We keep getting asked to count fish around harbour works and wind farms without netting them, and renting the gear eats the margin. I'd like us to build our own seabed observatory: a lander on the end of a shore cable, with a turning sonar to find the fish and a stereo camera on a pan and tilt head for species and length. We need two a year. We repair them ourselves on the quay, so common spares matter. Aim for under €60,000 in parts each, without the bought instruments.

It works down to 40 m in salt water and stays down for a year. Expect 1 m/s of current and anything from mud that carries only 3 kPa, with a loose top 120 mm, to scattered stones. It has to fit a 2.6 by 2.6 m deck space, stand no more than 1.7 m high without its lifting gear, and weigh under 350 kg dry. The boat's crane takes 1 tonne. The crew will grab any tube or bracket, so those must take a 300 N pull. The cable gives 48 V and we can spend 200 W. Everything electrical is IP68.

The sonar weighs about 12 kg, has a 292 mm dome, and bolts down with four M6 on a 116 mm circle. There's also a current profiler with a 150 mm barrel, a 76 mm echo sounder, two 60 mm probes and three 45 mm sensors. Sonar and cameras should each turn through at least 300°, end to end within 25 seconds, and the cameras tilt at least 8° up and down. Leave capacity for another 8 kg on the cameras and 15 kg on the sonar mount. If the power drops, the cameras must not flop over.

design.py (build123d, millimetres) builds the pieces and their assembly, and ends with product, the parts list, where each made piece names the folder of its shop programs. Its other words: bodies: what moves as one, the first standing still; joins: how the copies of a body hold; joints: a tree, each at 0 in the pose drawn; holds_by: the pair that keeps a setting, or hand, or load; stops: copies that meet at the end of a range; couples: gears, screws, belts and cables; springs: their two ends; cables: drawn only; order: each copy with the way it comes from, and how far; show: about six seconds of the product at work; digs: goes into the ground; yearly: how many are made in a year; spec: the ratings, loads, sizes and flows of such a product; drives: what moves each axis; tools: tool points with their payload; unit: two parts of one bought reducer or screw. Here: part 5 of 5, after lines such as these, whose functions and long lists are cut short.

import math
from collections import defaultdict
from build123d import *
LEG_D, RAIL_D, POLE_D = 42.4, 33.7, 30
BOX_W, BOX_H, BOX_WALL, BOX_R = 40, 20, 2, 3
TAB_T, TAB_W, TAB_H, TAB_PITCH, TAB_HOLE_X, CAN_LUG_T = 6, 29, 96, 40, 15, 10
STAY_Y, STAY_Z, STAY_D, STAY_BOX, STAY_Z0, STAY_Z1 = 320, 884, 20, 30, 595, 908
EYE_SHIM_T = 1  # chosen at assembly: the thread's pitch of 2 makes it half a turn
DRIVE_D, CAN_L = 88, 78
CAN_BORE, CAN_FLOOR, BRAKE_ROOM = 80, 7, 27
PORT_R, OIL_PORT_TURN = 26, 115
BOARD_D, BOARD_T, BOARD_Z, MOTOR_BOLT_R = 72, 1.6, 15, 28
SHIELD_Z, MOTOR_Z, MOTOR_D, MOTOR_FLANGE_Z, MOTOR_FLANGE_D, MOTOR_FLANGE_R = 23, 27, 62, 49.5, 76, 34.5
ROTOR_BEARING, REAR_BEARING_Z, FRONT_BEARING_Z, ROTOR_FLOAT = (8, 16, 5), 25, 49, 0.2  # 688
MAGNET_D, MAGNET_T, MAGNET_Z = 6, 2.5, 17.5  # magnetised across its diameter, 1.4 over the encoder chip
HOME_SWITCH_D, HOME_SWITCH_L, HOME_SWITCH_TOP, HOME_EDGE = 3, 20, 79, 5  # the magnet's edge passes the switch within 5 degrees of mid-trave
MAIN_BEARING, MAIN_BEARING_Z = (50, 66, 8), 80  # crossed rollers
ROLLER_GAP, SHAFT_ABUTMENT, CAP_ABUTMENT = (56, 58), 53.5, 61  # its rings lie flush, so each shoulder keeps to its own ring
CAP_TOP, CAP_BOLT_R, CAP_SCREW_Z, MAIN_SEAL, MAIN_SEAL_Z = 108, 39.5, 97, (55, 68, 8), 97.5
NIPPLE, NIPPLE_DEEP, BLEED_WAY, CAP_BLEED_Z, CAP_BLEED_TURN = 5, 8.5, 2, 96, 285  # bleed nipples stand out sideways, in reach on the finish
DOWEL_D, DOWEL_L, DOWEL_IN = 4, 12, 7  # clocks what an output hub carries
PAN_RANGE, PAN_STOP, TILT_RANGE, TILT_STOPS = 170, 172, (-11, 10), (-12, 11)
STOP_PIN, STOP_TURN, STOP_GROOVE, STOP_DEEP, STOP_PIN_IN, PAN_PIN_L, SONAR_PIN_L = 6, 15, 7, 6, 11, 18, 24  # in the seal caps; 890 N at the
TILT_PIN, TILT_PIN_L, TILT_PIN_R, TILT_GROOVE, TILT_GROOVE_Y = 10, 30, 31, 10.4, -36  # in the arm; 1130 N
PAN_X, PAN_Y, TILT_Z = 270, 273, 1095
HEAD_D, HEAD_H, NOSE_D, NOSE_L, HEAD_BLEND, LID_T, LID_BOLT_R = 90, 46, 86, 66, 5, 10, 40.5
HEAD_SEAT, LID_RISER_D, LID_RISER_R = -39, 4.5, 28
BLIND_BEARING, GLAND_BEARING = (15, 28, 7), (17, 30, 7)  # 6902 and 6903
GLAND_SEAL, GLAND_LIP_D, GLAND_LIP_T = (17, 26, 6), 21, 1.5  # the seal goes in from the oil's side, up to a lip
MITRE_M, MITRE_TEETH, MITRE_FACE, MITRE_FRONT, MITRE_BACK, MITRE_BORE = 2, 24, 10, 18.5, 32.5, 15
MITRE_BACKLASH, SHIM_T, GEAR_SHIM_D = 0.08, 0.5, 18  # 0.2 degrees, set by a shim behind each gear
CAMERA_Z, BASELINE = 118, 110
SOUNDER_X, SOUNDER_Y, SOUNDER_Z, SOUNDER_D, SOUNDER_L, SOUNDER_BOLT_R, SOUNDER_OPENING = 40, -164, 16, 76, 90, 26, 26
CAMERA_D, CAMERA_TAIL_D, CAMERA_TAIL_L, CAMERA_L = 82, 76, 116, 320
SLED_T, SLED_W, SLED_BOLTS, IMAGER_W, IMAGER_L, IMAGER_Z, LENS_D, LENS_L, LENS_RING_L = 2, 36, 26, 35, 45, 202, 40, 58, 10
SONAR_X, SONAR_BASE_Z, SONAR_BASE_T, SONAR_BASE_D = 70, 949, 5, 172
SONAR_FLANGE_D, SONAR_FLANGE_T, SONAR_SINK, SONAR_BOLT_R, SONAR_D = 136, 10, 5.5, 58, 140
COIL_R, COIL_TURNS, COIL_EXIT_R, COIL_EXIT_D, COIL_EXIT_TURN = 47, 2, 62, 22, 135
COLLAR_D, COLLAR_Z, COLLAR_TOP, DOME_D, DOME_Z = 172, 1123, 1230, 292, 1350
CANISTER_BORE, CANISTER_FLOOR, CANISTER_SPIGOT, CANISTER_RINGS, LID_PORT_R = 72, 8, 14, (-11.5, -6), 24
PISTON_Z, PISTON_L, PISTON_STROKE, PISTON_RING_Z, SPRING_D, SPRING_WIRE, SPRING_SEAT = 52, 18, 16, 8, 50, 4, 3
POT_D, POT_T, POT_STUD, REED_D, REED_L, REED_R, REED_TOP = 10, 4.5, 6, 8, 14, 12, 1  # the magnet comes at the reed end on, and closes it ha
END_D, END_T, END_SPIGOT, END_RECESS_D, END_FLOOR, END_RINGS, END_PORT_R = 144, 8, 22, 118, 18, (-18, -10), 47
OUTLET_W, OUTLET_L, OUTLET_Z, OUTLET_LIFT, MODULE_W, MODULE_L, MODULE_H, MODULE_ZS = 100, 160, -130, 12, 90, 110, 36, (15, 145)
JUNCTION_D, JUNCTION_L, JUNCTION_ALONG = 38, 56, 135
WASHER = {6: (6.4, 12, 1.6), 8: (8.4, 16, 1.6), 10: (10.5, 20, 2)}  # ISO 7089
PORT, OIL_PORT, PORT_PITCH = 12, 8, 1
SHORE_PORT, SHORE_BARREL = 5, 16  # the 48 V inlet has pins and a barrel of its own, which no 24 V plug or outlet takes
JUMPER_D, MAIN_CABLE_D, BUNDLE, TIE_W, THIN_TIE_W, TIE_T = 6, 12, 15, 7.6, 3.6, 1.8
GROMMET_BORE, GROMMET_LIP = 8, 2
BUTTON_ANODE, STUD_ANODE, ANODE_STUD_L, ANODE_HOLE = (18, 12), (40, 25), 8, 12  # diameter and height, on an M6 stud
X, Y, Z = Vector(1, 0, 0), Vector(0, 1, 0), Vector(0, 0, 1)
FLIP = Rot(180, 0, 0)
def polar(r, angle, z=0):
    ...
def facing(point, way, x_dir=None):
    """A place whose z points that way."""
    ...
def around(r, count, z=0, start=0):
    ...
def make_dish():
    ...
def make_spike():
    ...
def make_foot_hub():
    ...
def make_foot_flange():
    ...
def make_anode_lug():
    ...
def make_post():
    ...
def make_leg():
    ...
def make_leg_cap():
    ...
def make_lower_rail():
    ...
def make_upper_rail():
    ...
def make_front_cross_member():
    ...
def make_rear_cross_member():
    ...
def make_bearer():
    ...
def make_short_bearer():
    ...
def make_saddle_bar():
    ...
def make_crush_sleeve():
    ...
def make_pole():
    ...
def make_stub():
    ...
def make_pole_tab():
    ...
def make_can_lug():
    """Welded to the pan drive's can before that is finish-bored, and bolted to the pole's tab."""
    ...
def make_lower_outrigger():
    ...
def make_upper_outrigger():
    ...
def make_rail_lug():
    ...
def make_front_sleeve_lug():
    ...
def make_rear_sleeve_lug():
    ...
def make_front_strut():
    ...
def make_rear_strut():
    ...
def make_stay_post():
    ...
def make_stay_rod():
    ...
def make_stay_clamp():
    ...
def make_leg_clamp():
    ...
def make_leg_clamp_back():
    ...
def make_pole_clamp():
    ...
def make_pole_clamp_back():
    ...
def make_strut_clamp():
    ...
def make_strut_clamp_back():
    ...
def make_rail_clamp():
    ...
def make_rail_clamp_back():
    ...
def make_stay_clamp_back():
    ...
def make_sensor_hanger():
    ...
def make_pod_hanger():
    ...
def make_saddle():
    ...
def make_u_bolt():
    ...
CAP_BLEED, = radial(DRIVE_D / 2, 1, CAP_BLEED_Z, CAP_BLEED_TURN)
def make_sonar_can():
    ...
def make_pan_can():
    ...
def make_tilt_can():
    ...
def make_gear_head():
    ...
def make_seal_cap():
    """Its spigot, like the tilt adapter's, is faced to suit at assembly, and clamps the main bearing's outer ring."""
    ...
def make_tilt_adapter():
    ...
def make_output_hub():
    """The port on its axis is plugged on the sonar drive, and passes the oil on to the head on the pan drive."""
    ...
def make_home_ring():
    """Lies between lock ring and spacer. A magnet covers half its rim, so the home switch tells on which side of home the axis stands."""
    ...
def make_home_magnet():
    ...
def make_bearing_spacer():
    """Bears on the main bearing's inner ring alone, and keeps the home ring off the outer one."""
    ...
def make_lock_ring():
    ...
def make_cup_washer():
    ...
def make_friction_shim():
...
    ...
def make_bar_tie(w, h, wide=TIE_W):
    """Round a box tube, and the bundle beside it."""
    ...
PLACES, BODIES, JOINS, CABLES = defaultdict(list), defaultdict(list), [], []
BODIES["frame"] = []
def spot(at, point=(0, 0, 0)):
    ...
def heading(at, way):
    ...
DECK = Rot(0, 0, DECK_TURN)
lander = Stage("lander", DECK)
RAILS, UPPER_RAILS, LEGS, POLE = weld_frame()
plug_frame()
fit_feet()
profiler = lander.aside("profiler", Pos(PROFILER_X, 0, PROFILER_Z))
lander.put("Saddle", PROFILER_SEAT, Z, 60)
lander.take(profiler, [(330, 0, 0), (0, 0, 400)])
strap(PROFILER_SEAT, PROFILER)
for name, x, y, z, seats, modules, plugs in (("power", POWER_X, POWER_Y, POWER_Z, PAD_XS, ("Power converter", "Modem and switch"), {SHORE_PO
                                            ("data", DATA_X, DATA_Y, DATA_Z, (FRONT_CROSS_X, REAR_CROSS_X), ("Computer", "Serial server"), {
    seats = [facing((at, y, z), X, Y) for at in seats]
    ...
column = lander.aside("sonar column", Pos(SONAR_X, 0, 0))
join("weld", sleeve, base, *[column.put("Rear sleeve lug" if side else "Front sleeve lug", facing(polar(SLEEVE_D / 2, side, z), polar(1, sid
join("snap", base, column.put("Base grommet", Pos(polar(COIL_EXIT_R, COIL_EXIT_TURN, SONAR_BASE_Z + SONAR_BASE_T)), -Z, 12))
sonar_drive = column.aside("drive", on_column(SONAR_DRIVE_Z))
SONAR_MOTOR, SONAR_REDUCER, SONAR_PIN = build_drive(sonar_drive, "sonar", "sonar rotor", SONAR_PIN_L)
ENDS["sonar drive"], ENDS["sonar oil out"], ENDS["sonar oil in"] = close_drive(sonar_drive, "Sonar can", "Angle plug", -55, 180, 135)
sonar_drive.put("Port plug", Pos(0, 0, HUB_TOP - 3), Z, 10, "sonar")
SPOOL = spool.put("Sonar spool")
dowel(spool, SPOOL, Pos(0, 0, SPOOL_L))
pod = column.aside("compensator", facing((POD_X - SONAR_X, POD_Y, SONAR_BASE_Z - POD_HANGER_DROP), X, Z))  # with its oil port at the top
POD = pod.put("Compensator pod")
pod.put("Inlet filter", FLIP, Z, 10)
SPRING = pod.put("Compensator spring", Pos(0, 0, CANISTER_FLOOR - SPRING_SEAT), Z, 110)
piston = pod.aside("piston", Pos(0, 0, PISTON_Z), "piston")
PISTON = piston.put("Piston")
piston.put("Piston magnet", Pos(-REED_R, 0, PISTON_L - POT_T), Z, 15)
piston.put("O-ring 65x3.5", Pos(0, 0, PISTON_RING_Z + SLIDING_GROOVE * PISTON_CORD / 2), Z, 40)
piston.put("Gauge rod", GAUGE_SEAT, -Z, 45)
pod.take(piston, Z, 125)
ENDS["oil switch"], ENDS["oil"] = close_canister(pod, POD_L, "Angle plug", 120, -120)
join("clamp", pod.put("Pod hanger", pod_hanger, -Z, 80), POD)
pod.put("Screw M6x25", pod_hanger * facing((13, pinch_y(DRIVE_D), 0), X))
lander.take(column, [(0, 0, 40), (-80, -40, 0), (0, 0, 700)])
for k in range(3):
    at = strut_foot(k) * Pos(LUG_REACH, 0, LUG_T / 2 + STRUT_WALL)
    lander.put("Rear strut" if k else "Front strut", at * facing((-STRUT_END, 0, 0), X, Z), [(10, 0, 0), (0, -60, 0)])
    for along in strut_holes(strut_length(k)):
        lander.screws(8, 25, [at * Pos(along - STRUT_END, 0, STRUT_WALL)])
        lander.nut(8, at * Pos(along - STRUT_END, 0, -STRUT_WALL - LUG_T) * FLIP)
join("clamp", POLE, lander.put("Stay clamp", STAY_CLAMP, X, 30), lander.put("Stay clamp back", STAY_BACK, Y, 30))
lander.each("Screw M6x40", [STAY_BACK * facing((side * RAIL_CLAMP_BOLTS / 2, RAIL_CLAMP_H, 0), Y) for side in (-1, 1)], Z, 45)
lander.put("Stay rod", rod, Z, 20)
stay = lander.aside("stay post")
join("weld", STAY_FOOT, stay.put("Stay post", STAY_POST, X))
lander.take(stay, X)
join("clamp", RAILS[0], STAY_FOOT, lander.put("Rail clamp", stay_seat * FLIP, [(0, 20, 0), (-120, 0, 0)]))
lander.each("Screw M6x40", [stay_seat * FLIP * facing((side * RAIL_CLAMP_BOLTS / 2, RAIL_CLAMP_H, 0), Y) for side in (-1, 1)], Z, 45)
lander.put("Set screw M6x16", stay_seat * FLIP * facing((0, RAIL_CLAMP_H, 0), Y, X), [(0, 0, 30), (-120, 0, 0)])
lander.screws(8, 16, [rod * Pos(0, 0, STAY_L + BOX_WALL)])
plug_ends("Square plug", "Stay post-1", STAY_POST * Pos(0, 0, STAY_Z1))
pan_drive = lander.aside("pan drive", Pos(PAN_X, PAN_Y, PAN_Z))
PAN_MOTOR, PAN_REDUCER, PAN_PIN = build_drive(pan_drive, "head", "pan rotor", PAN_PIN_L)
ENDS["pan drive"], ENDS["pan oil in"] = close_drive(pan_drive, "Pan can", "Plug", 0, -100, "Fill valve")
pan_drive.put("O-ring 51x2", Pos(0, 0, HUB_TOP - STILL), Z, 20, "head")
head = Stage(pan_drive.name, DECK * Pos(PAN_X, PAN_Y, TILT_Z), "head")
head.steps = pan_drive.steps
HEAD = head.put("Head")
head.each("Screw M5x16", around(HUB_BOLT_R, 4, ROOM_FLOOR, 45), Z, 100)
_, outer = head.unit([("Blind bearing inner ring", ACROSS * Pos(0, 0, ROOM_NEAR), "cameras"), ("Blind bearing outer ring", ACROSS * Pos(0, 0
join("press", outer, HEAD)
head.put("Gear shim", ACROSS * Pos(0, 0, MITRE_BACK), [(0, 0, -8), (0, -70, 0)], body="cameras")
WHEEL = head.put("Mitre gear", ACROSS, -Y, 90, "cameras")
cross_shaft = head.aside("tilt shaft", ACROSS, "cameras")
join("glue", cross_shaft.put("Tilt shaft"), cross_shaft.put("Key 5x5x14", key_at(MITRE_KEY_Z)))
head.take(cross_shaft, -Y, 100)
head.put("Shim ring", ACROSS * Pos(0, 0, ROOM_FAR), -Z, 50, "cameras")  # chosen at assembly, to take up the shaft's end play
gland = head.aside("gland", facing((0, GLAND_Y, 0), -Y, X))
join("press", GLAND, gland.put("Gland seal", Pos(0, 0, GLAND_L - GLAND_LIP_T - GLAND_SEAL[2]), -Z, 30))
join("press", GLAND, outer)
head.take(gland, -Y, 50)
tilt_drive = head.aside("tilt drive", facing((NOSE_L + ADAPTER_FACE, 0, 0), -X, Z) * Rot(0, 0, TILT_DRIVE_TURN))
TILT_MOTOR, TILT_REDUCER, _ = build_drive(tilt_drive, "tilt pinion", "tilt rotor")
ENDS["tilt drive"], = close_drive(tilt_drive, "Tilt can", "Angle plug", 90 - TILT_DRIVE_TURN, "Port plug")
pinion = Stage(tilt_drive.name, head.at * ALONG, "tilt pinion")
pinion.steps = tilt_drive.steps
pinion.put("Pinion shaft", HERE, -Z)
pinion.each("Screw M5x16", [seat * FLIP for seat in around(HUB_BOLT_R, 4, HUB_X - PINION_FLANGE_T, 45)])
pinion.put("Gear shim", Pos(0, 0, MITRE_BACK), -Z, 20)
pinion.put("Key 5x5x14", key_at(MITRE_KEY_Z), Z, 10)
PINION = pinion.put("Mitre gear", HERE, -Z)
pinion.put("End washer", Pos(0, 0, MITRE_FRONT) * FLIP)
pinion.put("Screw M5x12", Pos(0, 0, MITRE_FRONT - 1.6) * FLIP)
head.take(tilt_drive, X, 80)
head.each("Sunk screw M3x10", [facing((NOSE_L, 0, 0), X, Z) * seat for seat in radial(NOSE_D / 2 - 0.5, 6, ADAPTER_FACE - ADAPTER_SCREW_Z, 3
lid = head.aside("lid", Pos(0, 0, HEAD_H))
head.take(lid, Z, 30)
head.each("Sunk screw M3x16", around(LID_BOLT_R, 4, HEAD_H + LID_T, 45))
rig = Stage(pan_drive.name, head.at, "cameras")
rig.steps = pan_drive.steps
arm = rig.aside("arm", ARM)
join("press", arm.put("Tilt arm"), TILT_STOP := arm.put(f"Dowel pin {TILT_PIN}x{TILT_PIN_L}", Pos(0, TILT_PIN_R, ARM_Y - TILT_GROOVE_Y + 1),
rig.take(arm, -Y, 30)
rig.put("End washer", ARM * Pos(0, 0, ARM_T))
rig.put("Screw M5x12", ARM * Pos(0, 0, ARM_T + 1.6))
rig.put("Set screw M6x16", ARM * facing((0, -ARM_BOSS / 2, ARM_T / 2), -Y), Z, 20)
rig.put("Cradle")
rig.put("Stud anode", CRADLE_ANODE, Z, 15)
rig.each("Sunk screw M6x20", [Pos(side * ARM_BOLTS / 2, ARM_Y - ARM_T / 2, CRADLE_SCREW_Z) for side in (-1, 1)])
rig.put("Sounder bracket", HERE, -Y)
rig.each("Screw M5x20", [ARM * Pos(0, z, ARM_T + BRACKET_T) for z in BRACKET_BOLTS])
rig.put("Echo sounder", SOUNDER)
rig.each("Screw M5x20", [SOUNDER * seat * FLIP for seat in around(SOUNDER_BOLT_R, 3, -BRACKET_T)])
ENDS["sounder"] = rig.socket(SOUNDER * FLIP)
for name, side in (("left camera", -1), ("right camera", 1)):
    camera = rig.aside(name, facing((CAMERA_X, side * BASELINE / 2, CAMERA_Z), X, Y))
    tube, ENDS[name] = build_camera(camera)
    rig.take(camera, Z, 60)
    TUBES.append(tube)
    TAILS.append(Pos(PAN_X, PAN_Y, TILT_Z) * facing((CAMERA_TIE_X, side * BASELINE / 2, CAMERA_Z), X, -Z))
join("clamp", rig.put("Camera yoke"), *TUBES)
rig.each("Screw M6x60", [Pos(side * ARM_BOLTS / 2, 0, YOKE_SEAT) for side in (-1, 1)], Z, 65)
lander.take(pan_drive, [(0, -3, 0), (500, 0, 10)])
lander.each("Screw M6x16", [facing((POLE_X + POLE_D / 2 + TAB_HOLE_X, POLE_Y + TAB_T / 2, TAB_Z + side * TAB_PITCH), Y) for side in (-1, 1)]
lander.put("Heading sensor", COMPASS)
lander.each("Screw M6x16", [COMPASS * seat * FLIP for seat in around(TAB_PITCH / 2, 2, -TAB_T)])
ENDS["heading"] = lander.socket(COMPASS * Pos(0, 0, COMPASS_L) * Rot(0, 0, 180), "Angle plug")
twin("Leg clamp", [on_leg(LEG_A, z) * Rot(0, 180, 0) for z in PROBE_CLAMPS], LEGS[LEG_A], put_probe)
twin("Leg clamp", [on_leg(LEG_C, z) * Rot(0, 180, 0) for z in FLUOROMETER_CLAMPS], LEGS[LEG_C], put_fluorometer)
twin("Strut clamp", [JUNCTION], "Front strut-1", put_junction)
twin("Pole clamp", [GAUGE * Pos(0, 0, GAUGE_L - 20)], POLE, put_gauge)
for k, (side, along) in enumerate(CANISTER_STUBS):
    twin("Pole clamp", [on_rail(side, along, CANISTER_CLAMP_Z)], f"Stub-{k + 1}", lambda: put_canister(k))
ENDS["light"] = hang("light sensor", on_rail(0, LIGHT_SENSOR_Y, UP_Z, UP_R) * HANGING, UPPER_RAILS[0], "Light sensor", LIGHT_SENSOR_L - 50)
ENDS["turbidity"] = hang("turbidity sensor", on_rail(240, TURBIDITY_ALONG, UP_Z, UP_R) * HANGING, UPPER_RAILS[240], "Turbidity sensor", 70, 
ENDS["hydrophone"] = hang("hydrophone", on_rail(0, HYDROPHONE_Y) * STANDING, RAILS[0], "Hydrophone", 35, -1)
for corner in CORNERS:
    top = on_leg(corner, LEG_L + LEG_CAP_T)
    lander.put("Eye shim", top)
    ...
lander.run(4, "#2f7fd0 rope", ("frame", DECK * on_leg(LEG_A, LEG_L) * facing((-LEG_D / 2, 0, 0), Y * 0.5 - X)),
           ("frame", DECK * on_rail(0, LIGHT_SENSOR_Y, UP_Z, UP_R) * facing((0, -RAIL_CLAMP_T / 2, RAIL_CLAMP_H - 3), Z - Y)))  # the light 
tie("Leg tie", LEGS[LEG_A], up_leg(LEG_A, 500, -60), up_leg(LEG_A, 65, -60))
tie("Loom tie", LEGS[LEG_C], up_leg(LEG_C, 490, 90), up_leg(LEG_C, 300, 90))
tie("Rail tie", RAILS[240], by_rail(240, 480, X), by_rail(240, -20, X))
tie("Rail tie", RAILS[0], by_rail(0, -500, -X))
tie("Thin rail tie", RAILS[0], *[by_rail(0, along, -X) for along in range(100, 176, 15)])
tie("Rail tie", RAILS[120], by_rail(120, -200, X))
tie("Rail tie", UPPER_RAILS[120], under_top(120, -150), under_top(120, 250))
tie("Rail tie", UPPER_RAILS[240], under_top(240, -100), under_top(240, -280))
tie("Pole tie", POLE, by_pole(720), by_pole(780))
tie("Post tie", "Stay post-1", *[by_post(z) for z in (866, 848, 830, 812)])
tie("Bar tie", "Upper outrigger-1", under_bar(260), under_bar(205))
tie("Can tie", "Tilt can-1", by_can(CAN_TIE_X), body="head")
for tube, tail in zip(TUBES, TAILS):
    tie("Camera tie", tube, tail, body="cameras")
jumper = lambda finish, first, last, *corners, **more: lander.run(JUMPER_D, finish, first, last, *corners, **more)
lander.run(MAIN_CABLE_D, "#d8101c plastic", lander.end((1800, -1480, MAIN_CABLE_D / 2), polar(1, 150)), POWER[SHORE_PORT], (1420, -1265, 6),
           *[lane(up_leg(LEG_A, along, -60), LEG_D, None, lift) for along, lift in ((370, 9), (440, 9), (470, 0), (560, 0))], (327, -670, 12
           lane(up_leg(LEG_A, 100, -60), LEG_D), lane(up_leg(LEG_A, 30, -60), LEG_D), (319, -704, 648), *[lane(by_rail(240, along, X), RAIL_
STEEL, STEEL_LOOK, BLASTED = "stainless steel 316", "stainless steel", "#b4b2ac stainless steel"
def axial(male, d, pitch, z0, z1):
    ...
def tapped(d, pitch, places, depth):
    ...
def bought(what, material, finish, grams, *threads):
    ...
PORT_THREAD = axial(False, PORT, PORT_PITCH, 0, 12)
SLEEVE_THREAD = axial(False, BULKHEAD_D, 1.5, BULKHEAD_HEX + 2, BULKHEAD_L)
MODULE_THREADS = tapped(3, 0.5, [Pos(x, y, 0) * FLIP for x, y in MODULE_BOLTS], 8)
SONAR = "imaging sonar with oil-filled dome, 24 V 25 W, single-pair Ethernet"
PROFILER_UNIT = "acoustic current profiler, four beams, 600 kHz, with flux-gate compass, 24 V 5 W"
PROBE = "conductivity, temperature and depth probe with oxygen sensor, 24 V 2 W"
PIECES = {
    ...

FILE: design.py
    "Angle plug": bought("wet-mateable right-angle cable plug, 8 keyed contacts, with locking sleeve", "rubber CR", "#e01818 plastic", 22, SLEEVE_THREAD),
    "Twin plug": bought("wet-mateable cable plug moulded onto two cables, 8 keyed contacts, with locking sleeve", "rubber CR", "#e01818 plastic", 24, SLEEVE_THREAD),
    "Oil level switch": bought("reed switch, potted, 8 x 14, normally open, pulls in at 3 mT", "PA6", "black plastic", 1),
    "Piston magnet": bought("pot magnet 10 x 4.5 with a stud M3 x 6", "steel cup with neodymium magnet", "nickel", 3, axial(True, 3, 0.5, -POT_STUD, 0)),
    **{f"{name} tie": bought("cable tie 7.6 mm wide, nylon", "PA6", "white plastic" if name in ("Leg", "Loom") else "black plastic", 5) for name in ("Leg", "Loom", "Rail", "Pole", "Bar", "Camera", "Can")},
    **{f"{name} tie": bought("cable tie 3.6 mm wide, nylon", "PA6", "black plastic", 1.5) for name in ("Post", "Thin rail")},
    "Cable termination": bought("cable termination with moulded polyurethane boot and locking sleeve", "TPU", "black plastic", 90, SLEEVE_THREAD),
    "Port plug": bought("screw plug M8 x 1 with captive sealing ring, hexagon socket 4", "stainless steel 316", STEEL_LOOK, 4, axial(True, OIL_PORT, PORT_PITCH, -6, 0)),
    "Relief valve": bought("pressure relief valve M8 x 1 with captive sealing ring, lets out battery gas at 0.5 bar", "stainless steel 316", STEEL_LOOK, 4, axial(True, OIL_PORT, PORT_PITCH, -6, 0)),
    "Oil relief valve": bought("pressure relief valve M8 x 1 with captive sealing ring, for oil, opens at 1 bar", "stainless steel 316", STEEL_LOOK, 5, axial(True, OIL_PORT, PORT_PITCH, -6, 0)),
    "Bleed nipple": bought("bleed nipple M5 with cone seat and hose barb, 7 across flats", "stainless steel 316", STEEL_LOOK, 3, axial(True, NIPPLE, 0.8, NIPPLE_NOSE, NIPPLE_HEX_Z)),
    "Gap pad": bought("thermal gap pad 72 x 100 x 3, 3 W/m K, self-adhesive, with a slip film outside", "silicone", "#7f9cc4 rubber", 60),
    "Purge plug": bought("sealing screw M8 x 1 x 16 with captive O-ring, hexagon socket 4", "stainless steel 316", STEEL_LOOK, 8, axial(True, OIL_PORT, PORT_PITCH, -16, 0)),
    "Lead sleeve": bought("insulating sleeve 3.8 x 4.4, glass braid", "glass fibre", "white plastic", 0.1),
    "Hose banjo": bought("swivelling banjo fitting M8 x 1 with self-sealing quick coupling for 6 mm hose", "stainless steel 316", STEEL_LOOK, 24, axial(True, OIL_PORT, PORT_PITCH, -6, 0)),
    "Fill valve": bought("non-return filling nipple M8 x 1 with sealing ring and cap", "stainless steel 316", STEEL_LOOK, 9, axial(True, OIL_PORT, PORT_PITCH, -6, 0)),
    "Inlet filter": bought("sintered filter M12 x 1, 40 micron", "stainless steel 316", STEEL_LOOK, 14, axial(True, PORT, PORT_PITCH, SPRING_SEAT - CANISTER_FLOOR, 0)),
    "Window": bought("optical window 64 x 10, BK7, lapped", "glass", "clear", 81),
    "Imager": bought("low-light monochrome camera with C-mount lens, 24 V 3 W, single-pair Ethernet", "aluminium", "black plastic", 240, *tapped(3, 0.5, [facing((0, -IMAGER_W / 2, z - IMAGER_Z), -Y) for z in IMAGER_BOLTS], 8)),
    "Sonar body": bought(SONAR, "anodised aluminium", "#a9a69e anodised aluminium", 7500, *tapped(6, 1, [seat * FLIP for seat in around(SONAR_BOLT_R, 4)], 16), *tapped(PORT, PORT_PITCH, [SONAR_PORT], 12),
                         *tapped(6, 1, [SONAR_ANODE], ANODE_HOLE)),
    "Sonar array": bought(SONAR, "piezo ceramic in polyurethane", "black rubber", 2800),
    "Sonar dome": bought(SONAR, "polyurethane", "#e4684c plastic", 1900),
    "Profiler housing": bought(PROFILER_UNIT, "acetal (POM)", "white plastic", 5200),
    "Profiler end cap": bought(PROFILER_UNIT, "acetal (POM)", "#1c3f9e plastic", 950, PORT_THREAD),
    "Profiler head": bought(PROFILER_UNIT, "polyurethane", "#1f63c8 plastic", 1900),
    "Profiler transducer": bought(PROFILER_UNIT, "polyurethane", "#d9566a plastic", 40),
    "Probe": bought(PROBE, "acetal (POM)", "white plastic", 1500, PORT_THREAD),
    "Probe guard": bought(PROBE, "titanium", "#a8a49c titanium", 180),
    "Oxygen sensor": bought(PROBE, "acetal (POM)", "black plastic", 220),
    "Fluorometer": bought("chlorophyll fluorometer, 24 V 1 W", "titanium", "#9c9a94 titanium", 1700, PORT_THREAD),
    "Light sensor": bought("underwater light sensor, 24 V 0.5 W", "stainless steel 316", STEEL_LOOK, 800, PORT_THREAD),
    "Turbidity sensor": bought("turbidity sensor, 24 V 1 W", "acetal (POM)", "black plastic", 950, PORT_THREAD),
    "Hydrophone": bought("hydrophone with preamplifier, 12 V 0.2 W", "stainless steel 316", "#3a3836 stainless steel", 1100, PORT_THREAD),
    "Echo sounder": bought("single-beam echo sounder, 24 V 2 W", "acetal (POM)", "black plastic", 650, PORT_THREAD, *tapped(5, 0.8, [seat * FLIP for seat in around(SOUNDER_BOLT_R, 3)], 14)),
    "Tide gauge": bought("pressure tide gauge, 12 V 0.2 W", "titanium", "#a59c98 titanium", 1200, *tapped(PORT, PORT_PITCH, [GAUGE_PORT], 12)),
    "Heading sensor": bought("gyro heading and tilt sensor without magnetometer, 24 V 0.5 W", "titanium", "#8e9094 titanium", 300, axial(False, PORT, PORT_PITCH, COMPASS_L, COMPASS_L - 12), *tapped(6, 1, [seat * FLIP for seat in around(TAB_PITCH / 2, 2)], 14)),
    "Cable junction": bought("potted cable junction with surge arresters, 8 ways of 10 A", "stainless steel 316", STEEL_LOOK, 260, PORT_THREAD, axial(False, PORT, PORT_PITCH, JUNCTION_L, JUNCTION_L - 12)),
    "Logger": bought("sensor interface and data logger, 24 V 1 W, RS-485, fused 12 V outlet, with stand-by pack", "ABS", "blue plastic", 850),
    "Power converter": bought("isolated DC converter 48 V to 24 V, 300 W, potted, cooled through its baseplate, with input filter and fuse", "aluminium", "black anodised aluminium", 620, *MODULE_THREADS),
    "Computer": bought("fanless computer, cooled through its base, whose clock triggers both cameras over the network, 24 V 15 W", "aluminium", "black anodised aluminium", 560, *MODULE_THREADS),
    "Modem and switch": bought("long-line modem with Ethernet switch, eight RS-485 ports and an alarm input, 24 V 6 W", "steel", "blue paint", 380, *MODULE_THREADS),
    "Serial server": bought("serial server, eight RS-485 ports, with single-pair Ethernet switch, 24 V 4 W", "steel", "dark grey paint", 360, *MODULE_THREADS),
    "Desiccant": bought("silica gel cartridge 48 x 22", "PC", "orange plastic", 35, axial(False, 3, 0.5, 0, 8)),
    "Camera desiccant": bought("silica gel cartridge 28 x 12", "PC", "orange plastic", 7, axial(False, 3, 0.5, 0, 8)),
}


def placed(piece, shape):
    return [place * shape for place in PLACES[piece]]


if __name__ == "__main__":
    assembly = Compound(children=[
        *placed("Lower rail", make_lower_rail()),  # Lower rail
        *placed("Rear cross member", make_rear_cross_member()),  # Rear cross member
        *placed("Front cross member", make_front_cross_member()),  # Front cross member
        *placed("Short bearer", make_short_bearer()),  # Short bearer
        *placed("Bearer", make_bearer()),  # Bearer
        *placed("Crush sleeve", make_crush_sleeve()),  # Crush sleeve
        *placed("Saddle bar", make_saddle_bar()),  # Saddle bar
        *placed("Post", make_post()),  # Post
        *placed("Foot flange", make_foot_flange()),  # Foot flange
        *placed("Anode lug", make_anode_lug()),  # Anode lug
        *placed("Leg", make_leg()),  # Leg
        *placed("Upper rail", make_upper_rail()),  # Upper rail
        *placed("Leg cap", make_leg_cap()),  # Leg cap
        *placed("Pole", make_pole()),  # Pole
        *placed("Stub", make_stub()),  # Stub
        *placed("Rail lug", make_rail_lug()),  # Rail lug
        *placed("Lower outrigger", make_lower_outrigger()),  # Lower outrigger
        *placed("Upper outrigger", make_upper_outrigger()),  # Upper outrigger
        *placed("Pole tab", make_pole_tab()),  # Pole tab
        *placed("Dish", make_dish()),  # Dish
        *placed("Spike", make_spike()),  # Spike
        *placed("Foot hub", make_foot_hub()),  # Foot hub
        *placed("Saddle", make_saddle()),  # Saddle
        *placed("Rear end cap", make_rear_end_cap()),  # Rear end cap
        *placed("Tray", make_tray()),  # Tray
        *placed("Heat bridge", make_heat_bridge()),  # Heat bridge
        *placed("Centring disc", make_centring_disc()),  # Centring disc
        *placed("Outlet board", make_outlet_board()),  # Outlet board
        *placed("Housing tube", make_housing_tube()),  # Housing tube
        *placed("Locking ring", make_locking_ring()),  # Locking ring
        *placed("Front end cap", make_front_end_cap()),  # Front end cap
        *placed("Sonar base", make_sonar_base()),  # Sonar base
        *placed("Sonar sleeve", make_sonar_sleeve()),  # Sonar sleeve
        *placed("Front sleeve lug", make_front_sleeve_lug()),  # Front sleeve lug
        *placed("Rear sleeve lug", make_rear_sleeve_lug()),  # Rear sleeve lug
        *placed("Gear head", make_gear_head()),  # Gear head
        *placed("Output hub", make_output_hub()),  # Output hub
        *placed("Home ring", make_home_ring()),  # Home ring
        *placed("Bearing spacer", make_bearing_spacer()),  # Bearing spacer
        *placed("Lock ring", make_lock_ring()),  # Lock ring
        *placed("Seal cap", make_seal_cap()),  # Seal cap
        *placed("Cup washer", make_cup_washer()),  # Cup washer
        *placed("Motor housing", make_motor_housing()),  # Motor housing
        *placed("Rotor shaft", make_rotor_shaft()),  # Rotor shaft
        *placed("End shield", make_end_shield()),  # End shield
        *placed("Wave spacer", make_wave_spacer()),  # Wave spacer
        *placed("Driver board", make_driver_board()),  # Driver board
        *placed("Sonar can", make_sonar_can()),  # Sonar can
        *placed("Sonar spool", make_sonar_spool()),  # Sonar spool
        *placed("Sonar flange", make_sonar_flange()),  # Sonar flange
        *placed("Sonar isolator", make_sonar_isolator()),  # Sonar isolator
        *placed("Compensator pod", make_pod()),  # Compensator pod
        *placed("Compensator spring", make_compensator_spring()),  # Compensator spring
        *placed("Piston", make_piston()),  # Piston
        *placed("Gauge rod", make_gauge_rod()),  # Gauge rod
        *placed("Pod lid", make_pod_lid()),  # Pod lid
        *placed("Canister lid", make_canister_lid()),  # Canister lid
        *placed("Pod hanger", make_pod_hanger()),  # Pod hanger
        *placed("Front strut", make_front_strut()),  # Front strut
        *placed("Rear strut", make_rear_strut()),  # Rear strut
        *placed("Stay clamp", make_stay_clamp()),  # Stay clamp
        *placed("Stay clamp back", make_stay_clamp_back()),  # Stay clamp back
        *placed("Stay rod", make_stay_rod()),  # Stay rod
        *placed("Rail clamp back", make_rail_clamp_back()),  # Rail clamp back
        *placed("Stay post", make_stay_post()),  # Stay post
        *placed("Rail clamp", make_rail_clamp()),  # Rail clamp
        *placed("Pan can", make_pan_can()),  # Pan can
        *placed("Can lug", make_can_lug()),  # Can lug
        *placed("Head", make_head()),  # Head
        *placed("Tilt shaft", make_tilt_shaft()),  # Tilt shaft
        *placed("Gland", make_gland()),  # Gland
        *placed("Tilt adapter", make_tilt_adapter()),  # Tilt adapter
        *placed("Tilt rotor shaft", make_tilt_rotor_shaft()),  # Tilt rotor shaft
        *placed("Tilt can", make_tilt_can()),  # Tilt can
        *placed("Pinion shaft", make_pinion_shaft()),  # Pinion shaft
        *placed("Head lid", make_head_lid()),  # Head lid
        *placed("Tilt arm", make_tilt_arm()),  # Tilt arm
        *placed("Cradle", make_cradle()),  # Cradle
        *placed("Sounder bracket", make_sounder_bracket()),  # Sounder bracket
        *placed("Camera cap", make_camera_cap()),  # Camera cap
        *placed("Camera sled", make_camera_sled()),  # Camera sled
        *placed("Lens ring", make_lens_ring()),  # Lens ring
        *placed("Camera tube", make_camera_tube()),  # Camera tube
        *placed("Bezel", make_bezel()),  # Bezel
        *placed("Window ring", make_window_ring()),  # Window ring
        *placed("Camera yoke", make_camera_yoke()),  # Camera yoke
        *placed("Leg clamp back", make_leg_clamp_back()),  # Leg clamp back
        *placed("Leg clamp", make_leg_clamp()),  # Leg clamp
        *placed("Strut clamp back", make_strut_clamp_back()),  # Strut clamp back
        *placed("Strut clamp", make_strut_clamp()),  # Strut clamp
        *placed("Pole clamp back", make_pole_clamp_back()),  # Pole clamp back
        *placed("Pole clamp", make_pole_clamp()),  # Pole clamp
        *placed("Canister", make_canister()),  # Canister
        *placed("Foam pad", make_foam_pad()),  # Foam pad
        *placed("Sensor hanger", make_sensor_hanger()),  # Sensor hanger
        *placed("Box plug", make_tube_plug(5, BOX_W, BOX_H)),  # Box plug
        *placed("Round plug", make_tube_plug(4, POLE_D)),  # Round plug
        *placed("Anode", make_anode()),  # Anode
        *placed("Stud anode", make_stud_anode(*STUD_ANODE)),  # Stud anode
        *placed("Button anode", make_stud_anode(*BUTTON_ANODE)),  # Button anode
        *placed("Profiler housing", make_profiler_housing()),  # Profiler housing
        *placed("Profiler end cap", make_profiler_end_cap()),  # Profiler end cap
        *placed("Profiler head", make_profiler_head()),  # Profiler head
        *placed("Profiler transducer", make_profiler_transducer()),  # Profiler transducer
        *placed("Bulkhead", make_bulkhead(CAN_FLOOR)),  # Bulkhead
        *placed("Angle plug", make_angle_plug()),  # Angle plug
        *placed("U-bolt", make_u_bolt()),  # U-bolt
        *placed("Long bulkhead", make_bulkhead(END_FLOOR + 10)),  # Long bulkhead
        *placed("Bulkhead nut", make_bulkhead_nut()),  # Bulkhead nut
        *placed("Plug", make_plug()),  # Plug
        *placed("Cable termination", make_termination()),  # Cable termination
        *placed("Shore inlet", make_bulkhead(END_FLOOR + 10, SHORE_BARREL, SHORE_BARREL + 1)),  # Shore inlet
        *placed("Shore plug", make_shore_plug()),  # Shore plug
        *placed("Gap pad", make_gap_pad()),  # Gap pad
        *placed("Board standoff", make_standoff(OUTLET_LIFT, False)),  # Board standoff
        *placed("Power converter", make_power_converter()),  # Power converter
        *placed("Modem and switch", make_port_module()),  # Modem and switch
        *placed("Desiccant", make_desiccant(48, 22)),  # Desiccant
        *placed("Camera desiccant", make_desiccant(28, 12)),  # Camera desiccant
        *placed("Purge plug", make_port_plug(16)),  # Purge plug
        *placed("Twin plug", make_plug(2)),  # Twin plug
        *placed("Computer", make_finned_module()),  # Computer
        *placed("Serial server", make_port_module()),  # Serial server
        *placed("Home switch", make_slug(HOME_SWITCH_D, HOME_SWITCH_L)),  # Home switch
        *placed("Main bearing inner ring", make_ring(MAIN_BEARING[0], ROLLER_GAP[0], MAIN_BEARING[2])),  # Main bearing inner ring
        *placed("Main bearing outer ring", make_ring(ROLLER_GAP[1], *MAIN_BEARING[1:])),  # Main bearing outer ring
        *placed("Home magnet", make_home_magnet()),  # Home magnet
        *placed("Main seal", make_shaft_seal(*MAIN_SEAL)),  # Main seal
        *placed("Seal retainer", make_seal_retainer()),  # Seal retainer
        *placed("Bleed nipple", make_bleed_nipple()),  # Bleed nipple
        *placed("Friction shim", make_friction_shim()),  # Friction shim
        *placed("Flexspline", make_flexspline()),  # Flexspline
        *placed("Circular spline", make_circular_spline()),  # Circular spline
        *placed("Stator", make_stator_stack()),  # Stator
        *placed("Stator winding", make_stator_winding()),  # Stator winding
        *placed("Lead sleeve", make_ring(3.8, 4.4, 6.5)),  # Lead sleeve
        *placed("Motor rotor", make_motor_rotor()),  # Motor rotor
        *placed("Encoder magnet", make_slug(MAGNET_D, MAGNET_T)),  # Encoder magnet
        *placed("Rotor bearing inner ring", make_inner_ring(*ROTOR_BEARING)),  # Rotor bearing inner ring
        *placed("Rotor bearing outer ring", make_outer_ring(*ROTOR_BEARING)),  # Rotor bearing outer ring
        *placed("Wave generator", make_wave_generator()),  # Wave generator
        *placed("Large washer", make_ring(4.3, 12, 1)),  # Large washer
        *placed("Standoff", make_standoff(SHIELD_Z - BOARD_Z, True)),  # Standoff
        *placed("Hose banjo", make_banjo()),  # Hose banjo
        *placed("Fill valve", make_fill_valve()),  # Fill valve
        *placed("Inlet filter", make_inlet_filter()),  # Inlet filter
        *placed("Insulating bush", make_bush()),  # Insulating bush
        *placed("Sonar body", make_sonar_body()),  # Sonar body
        *placed("Sonar array", make_sonar_array()),  # Sonar array
        *placed("Sonar dome", make_sonar_dome()),  # Sonar dome
        *placed("Piston magnet", make_piston_magnet()),  # Piston magnet
        *placed("Oil level switch", make_slug(REED_D, REED_L)),  # Oil level switch
        *placed("Square plug", make_tube_plug(4, STAY_BOX, STAY_BOX)),  # Square plug
        *placed("Blind bearing inner ring", make_inner_ring(*BLIND_BEARING)),  # Blind bearing inner ring
        *placed("Blind bearing outer ring", make_outer_ring(*BLIND_BEARING)),  # Blind bearing outer ring
        *placed("Mitre gear", make_mitre_gear()),  # Mitre gear
        *placed("Shim ring", make_ring(GLAND_BEARING[0], 24, SHIM_T)),  # Shim ring
        *placed("Gear shim", make_ring(MITRE_BORE, GEAR_SHIM_D, SHIM_T)),  # Gear shim
        *placed("Gland bearing inner ring", make_inner_ring(*GLAND_BEARING)),  # Gland bearing inner ring
        *placed("Gland bearing outer ring", make_outer_ring(*GLAND_BEARING)),  # Gland bearing outer ring
        *placed("Gland seal", make_shaft_seal(*GLAND_SEAL)),  # Gland seal

        *placed("Brake", make_brake_body()),  # Brake
        *placed("Brake disc", make_brake_disc()),  # Brake disc
        *placed("Long standoff", make_standoff(SHIELD_Z - BOARD_Z + BRAKE_ROOM, True)),  # Long standoff
        *placed("Port plug", make_port_plug(6)),  # Port plug
        *placed("End washer", make_ring(5.3, 20, 1.6)),  # End washer
        *placed("Echo sounder", make_echo_sounder()),  # Echo sounder
        *placed("Grommet", make_grommet(PORT, GROMMET_BORE, SLED_T)),  # Grommet
        *placed("Base grommet", make_grommet(COIL_EXIT_D, JUMPER_D, SONAR_BASE_T)),  # Base grommet
        *placed("Imager", make_imager()),  # Imager
        *placed("Window", make_window()),  # Window
        *placed("Heading sensor", make_heading_sensor()),  # Heading sensor
        *placed("Probe", make_probe_body()),  # Probe
        *placed("Probe guard", make_probe_guard()),  # Probe guard
        *placed("Oxygen sensor", make_oxygen_sensor()),  # Oxygen sensor
        *placed("Fluorometer", make_fluorometer()),  # Fluorometer
        *placed("Cable junction", make_cable_junction()),  # Cable junction
        *placed("Tide gauge", make_tide_gauge()),  # Tide gauge
        *placed("Logger", make_logger()),  # Logger
        *placed("Relief valve", make_port_plug(6)),  # Relief valve
        *placed("Oil relief valve", make_port_plug(6)),  # Oil relief valve
        *placed("Light sensor", make_light_sensor()),  # Light sensor
        *placed("Turbidity sensor", make_turbidity_sensor()),  # Turbidity sensor
        *placed("Hydrophone", make_hydrophone()),  # Hydrophone
        *placed("Eye bolt", make_eye_bolt()),  # Eye bolt
        *placed("Eye shim", make_ring(17, 35, EYE_SHIM_T)),  # Eye shim
        *placed("Sling hook", make_sling_hook()),  # Sling hook
        *placed("Hook latch", make_hook_latch()),  # Hook latch
        *placed("Leg tie", make_cable_tie(LEG_D)),  # Leg tie
        *placed("Loom tie", make_cable_tie(LEG_D, (1, -1))),  # Loom tie
        *placed("Rail tie", make_cable_tie(RAIL_D)),  # Rail tie
        *placed("Pole tie", make_cable_tie(POLE_D)),  # Pole tie
        *placed("Bar tie", make_bar_tie(BOX_W, BOX_H)),  # Bar tie
        *placed("Post tie", make_bar_tie(STAY_BOX, STAY_BOX, THIN_TIE_W)),  # Post tie
        *placed("Thin rail tie", make_cable_tie(RAIL_D, wide=THIN_TIE_W)),  # Thin rail tie
        *placed("Camera tie", make_cable_tie(CAMERA_TAIL_D)),  # Camera tie
        *placed("Can tie", make_cable_tie(DRIVE_D)),  # Can tie
        *placed("Bolt M10x25", make_hex_bolt(25)),  # Bolt M10x25
        *placed("Dowel pin 4x12", make_dowel(DOWEL_D, DOWEL_L)),  # Dowel pin 4x12
        *placed("Dowel pin 6x18", make_dowel(STOP_PIN, PAN_PIN_L)),  # Dowel pin 6x18
        *placed("Dowel pin 6x24", make_dowel(STOP_PIN, SONAR_PIN_L)),  # Dowel pin 6x24
        *placed("Dowel pin 10x30", make_dowel(TILT_PIN, TILT_PIN_L)),  # Dowel pin 10x30
        *placed("Key 2x2x8", make_key(2, 8)),  # Key 2x2x8
        *placed("Key 5x5x14", make_square_key()),  # Key 5x5x14
        *placed("Lock nut M8", make_lock_nut(8)),  # Lock nut M8
        *placed("O-ring 131x3", make_o_ring(131, 3)),  # O-ring 131x3
        *placed("O-ring 33x2.5", make_o_ring(33, 2.5)),  # O-ring 33x2.5
        *placed("O-ring 51x2", make_o_ring(51, 2)),  # O-ring 51x2
        *placed("O-ring 54x2", make_o_ring(54, 2)),  # O-ring 54x2
        *placed("O-ring 63x2", make_o_ring(63, 2)),  # O-ring 63x2
        *placed("O-ring 65x3.5", make_o_ring(65, 3.5)),  # O-ring 65x3.5
        *placed("O-ring 66x2", make_o_ring(66, 2)),  # O-ring 66x2
        *placed("O-ring 67x1.5", make_o_ring(67, 1.5)),  # O-ring 67x1.5
        *placed("O-ring 68x2", make_o_ring(68, 2)),  # O-ring 68x2
        *placed("O-ring 76x2", make_o_ring(76, 2)),  # O-ring 76x2
        *placed("Reducer screw M3x12", make_cap_screw(3, 12)),  # Reducer screw M3x12
        *placed("Screw M3x10", make_cap_screw(3, 10)),  # Screw M3x10
        *placed("Screw M3x12", make_cap_screw(3, 12)),  # Screw M3x12
        *placed("Screw M3x30", make_cap_screw(3, 30)),  # Screw M3x30
        *placed("Screw M3x6", make_cap_screw(3, 6)),  # Screw M3x6
        *placed("Screw M3x8", make_cap_screw(3, 8)),  # Screw M3x8
        *placed("Screw M4x12", make_cap_screw(4, 12)),  # Screw M4x12
        *placed("Screw M4x16", make_cap_screw(4, 16)),  # Screw M4x16
        *placed("Screw M4x8", make_cap_screw(4, 8)),  # Screw M4x8
        *placed("Screw M5x12", make_cap_screw(5, 12)),  # Screw M5x12
        *placed("Screw M5x16", make_cap_screw(5, 16)),  # Screw M5x16
        *placed("Screw M5x20", make_cap_screw(5, 20)),  # Screw M5x20
        *placed("Screw M5x70", make_cap_screw(5, 70)),  # Screw M5x70
        *placed("Screw M6x16", make_cap_screw(6, 16)),  # Screw M6x16
        *placed("Screw M6x25", make_cap_screw(6, 25)),  # Screw M6x25
        *placed("Screw M6x30", make_cap_screw(6, 30)),  # Screw M6x30
        *placed("Screw M6x40", make_cap_screw(6, 40)),  # Screw M6x40
        *placed("Screw M6x50", make_cap_screw(6, 50)),  # Screw M6x50
        *placed("Screw M6x60", make_cap_screw(6, 60)),  # Screw M6x60
        *placed("Screw M8x16", make_cap_screw(8, 16)),  # Screw M8x16
        *placed("Screw M8x25", make_cap_screw(8, 25)),  # Screw M8x25
        *placed("Set screw M3x5", make_set_screw(3, 5)),  # Set screw M3x5
        *placed("Set screw M3x6", make_set_screw(3, 6)),  # Set screw M3x6
        *placed("Set screw M6x16", make_set_screw(6, 16)),  # Set screw M6x16
        *placed("Sunk screw M3x10", make_sunk_screw(3, 10)),  # Sunk screw M3x10
        *placed("Sunk screw M3x16", make_sunk_screw(3, 16)),  # Sunk screw M3x16
        *placed("Sunk screw M3x8", make_sunk_screw(3, 8)),  # Sunk screw M3x8
        *placed("Sunk screw M4x12", make_sunk_screw(4, 12)),  # Sunk screw M4x12
        *placed("Sunk screw M6x20", make_sunk_screw(6, 20)),  # Sunk screw M6x20
        *placed("Washer M10", make_ring(*WASHER[10])),  # Washer M10
        *placed("Washer M6", make_ring(*WASHER[6])),  # Washer M6
        *placed("Washer M8", make_ring(*WASHER[8])),  # Washer M8
    ])

HEAD_AT = DECK * Pos(PAN_X, PAN_Y, TILT_Z)
SONAR_AT = DECK * Pos(SONAR_X, 0, DOME_Z)
FORWARD = heading(DECK, X)


def hinge(name, on, moves, at, axis, **more):
    return {"name": name, "type": "hinge", "on": on, "moves": moves, "at": spot(at), "axis": axis, **more}


def oil_flow(drive, bleed):
    """From the hose at a drive's floor up to a bleed port."""
    return {"of": "oil", "bar": 0.7, "in": spot(drive.at, polar(PORT_R, -OIL_PORT_TURN, CAN_FLOOR / 2)), "out": bleed, "bore": 1}


product = {
    "name": "Cabled seabed fish observatory",
    "yearly": 2,
    "pieces": PIECES,
    "bodies": dict(BODIES),
    "joins": JOINS,
    "joints": [
        hinge("pan", "frame", "head", HEAD_AT, [0, 0, 1], range=[-PAN_RANGE, PAN_RANGE]),
        hinge("tilt", "head", "cameras", HEAD_AT, heading(DECK, -Y), range=list(TILT_RANGE)),
        hinge("sonar pan", "frame", "sonar", SONAR_AT, [0, 0, 1], range=[-PAN_RANGE, PAN_RANGE]),
        hinge("pan rotor", "frame", "pan rotor", HEAD_AT, [0, 0, 1]),
        hinge("tilt pinion", "head", "tilt pinion", HEAD_AT, FORWARD),
        hinge("tilt rotor", "head", "tilt rotor", HEAD_AT, FORWARD),
        hinge("sonar rotor", "frame", "sonar rotor", SONAR_AT, [0, 0, 1]),
        {"name": "compensator", "type": "slide", "on": "frame", "moves": "piston", "at": spot(piston.at), "axis": FORWARD, "range": [-PISTON_STROKE, PISTON_STROKE], "holds_by": "load"},
    ],
    "stops": [
        *[{"joint": joint, "at": way * PAN_STOP, "between": pair} for joint, pair in (("pan", [HEAD, PAN_PIN]), ("sonar pan", [SPOOL, SONAR_PIN])) for way in (-1, 1)],
        *[{"joint": "tilt", "at": at, "between": [TILT_STOP, HEAD]} for at in TILT_STOPS],
        {"joint": "compensator", "at": -PISTON_STROKE, "between": [PISTON, POD]},
        {"joint": "compensator", "at": PISTON_STROKE, "between": [PISTON, "Pod lid-1"]},
    ],
    "springs": [{"copy": SPRING, "from": ["frame", spot(pod.at, (0, 0, CANISTER_FLOOR - SPRING_SEAT))], "to": ["piston", spot(piston.at, (0, 0, SPRING_SEAT))]}],
    "couples": [
        {"follows": "pan rotor", "drive": "pan", "ratio": -120, "between": PAN_REDUCER, "unit": True},
        {"follows": "tilt pinion", "drive": "tilt", "ratio": 1, "between": [PINION, WHEEL]},
        {"follows": "tilt rotor", "drive": "tilt pinion", "ratio": -120, "between": TILT_REDUCER, "unit": True},
        {"follows": "sonar rotor", "drive": "sonar pan", "ratio": -120, "between": SONAR_REDUCER, "unit": True},
    ],
    # 0.25 N m x 120 at 65% gives 19 N m; the 2.7 A at which the drivers hold the measured phase current give a peak of 35
    "drives": [
        {"joint": "pan", "by": PAN_MOTOR, "rated": 19, "peak": 35, "speed": 24},
        {"joint": "tilt", "by": TILT_MOTOR, "rated": 19, "peak": 35, "speed": 24, "brake": True},
        {"joint": "sonar pan", "by": SONAR_MOTOR, "rated": 19, "peak": 35, "speed": 24},
    ],
    "tools": [{"on": "Cradle-1", "at": spot(HEAD_AT, (0, 0, CAMERA_Z)), "payload_kg": 8}, {"on": "Sonar flange-1", "at": spot(SONAR_AT), "payload_kg": 15}],
    "cables": CABLES,
    "order": lander.steps,
    "digs": ["Spike-1", "Spike-2", "Spike-3"],
    "show": [
        {"move": {"sonar pan": -100, "tilt": 10}, "seconds": 1.2},
        {"move": {"sonar pan": -40, "tilt": 0}, "seconds": 0.6},
        {"move": {"sonar pan": 75, "pan": -50, "tilt": -5}, "seconds": 1.2},
        {"move": {"sonar pan": 30, "pan": 40, "tilt": -11}, "seconds": 1.8},
        {"move": {"sonar pan": 0, "pan": 0, "tilt": 0}, "seconds": 1.2},
    ],
    "spec": {"grams": 280000, "volts": 48, "watts": 200, "ip": 68,
             "flows": [oil_flow(sonar_drive, spot(sonar_drive.at * CAP_BLEED, (0, 0, -NIPPLE_DEEP - 3))), oil_flow(pan_drive, spot(HEAD_AT, (0, LID_RISER_R, HEAD_H)))]},
}
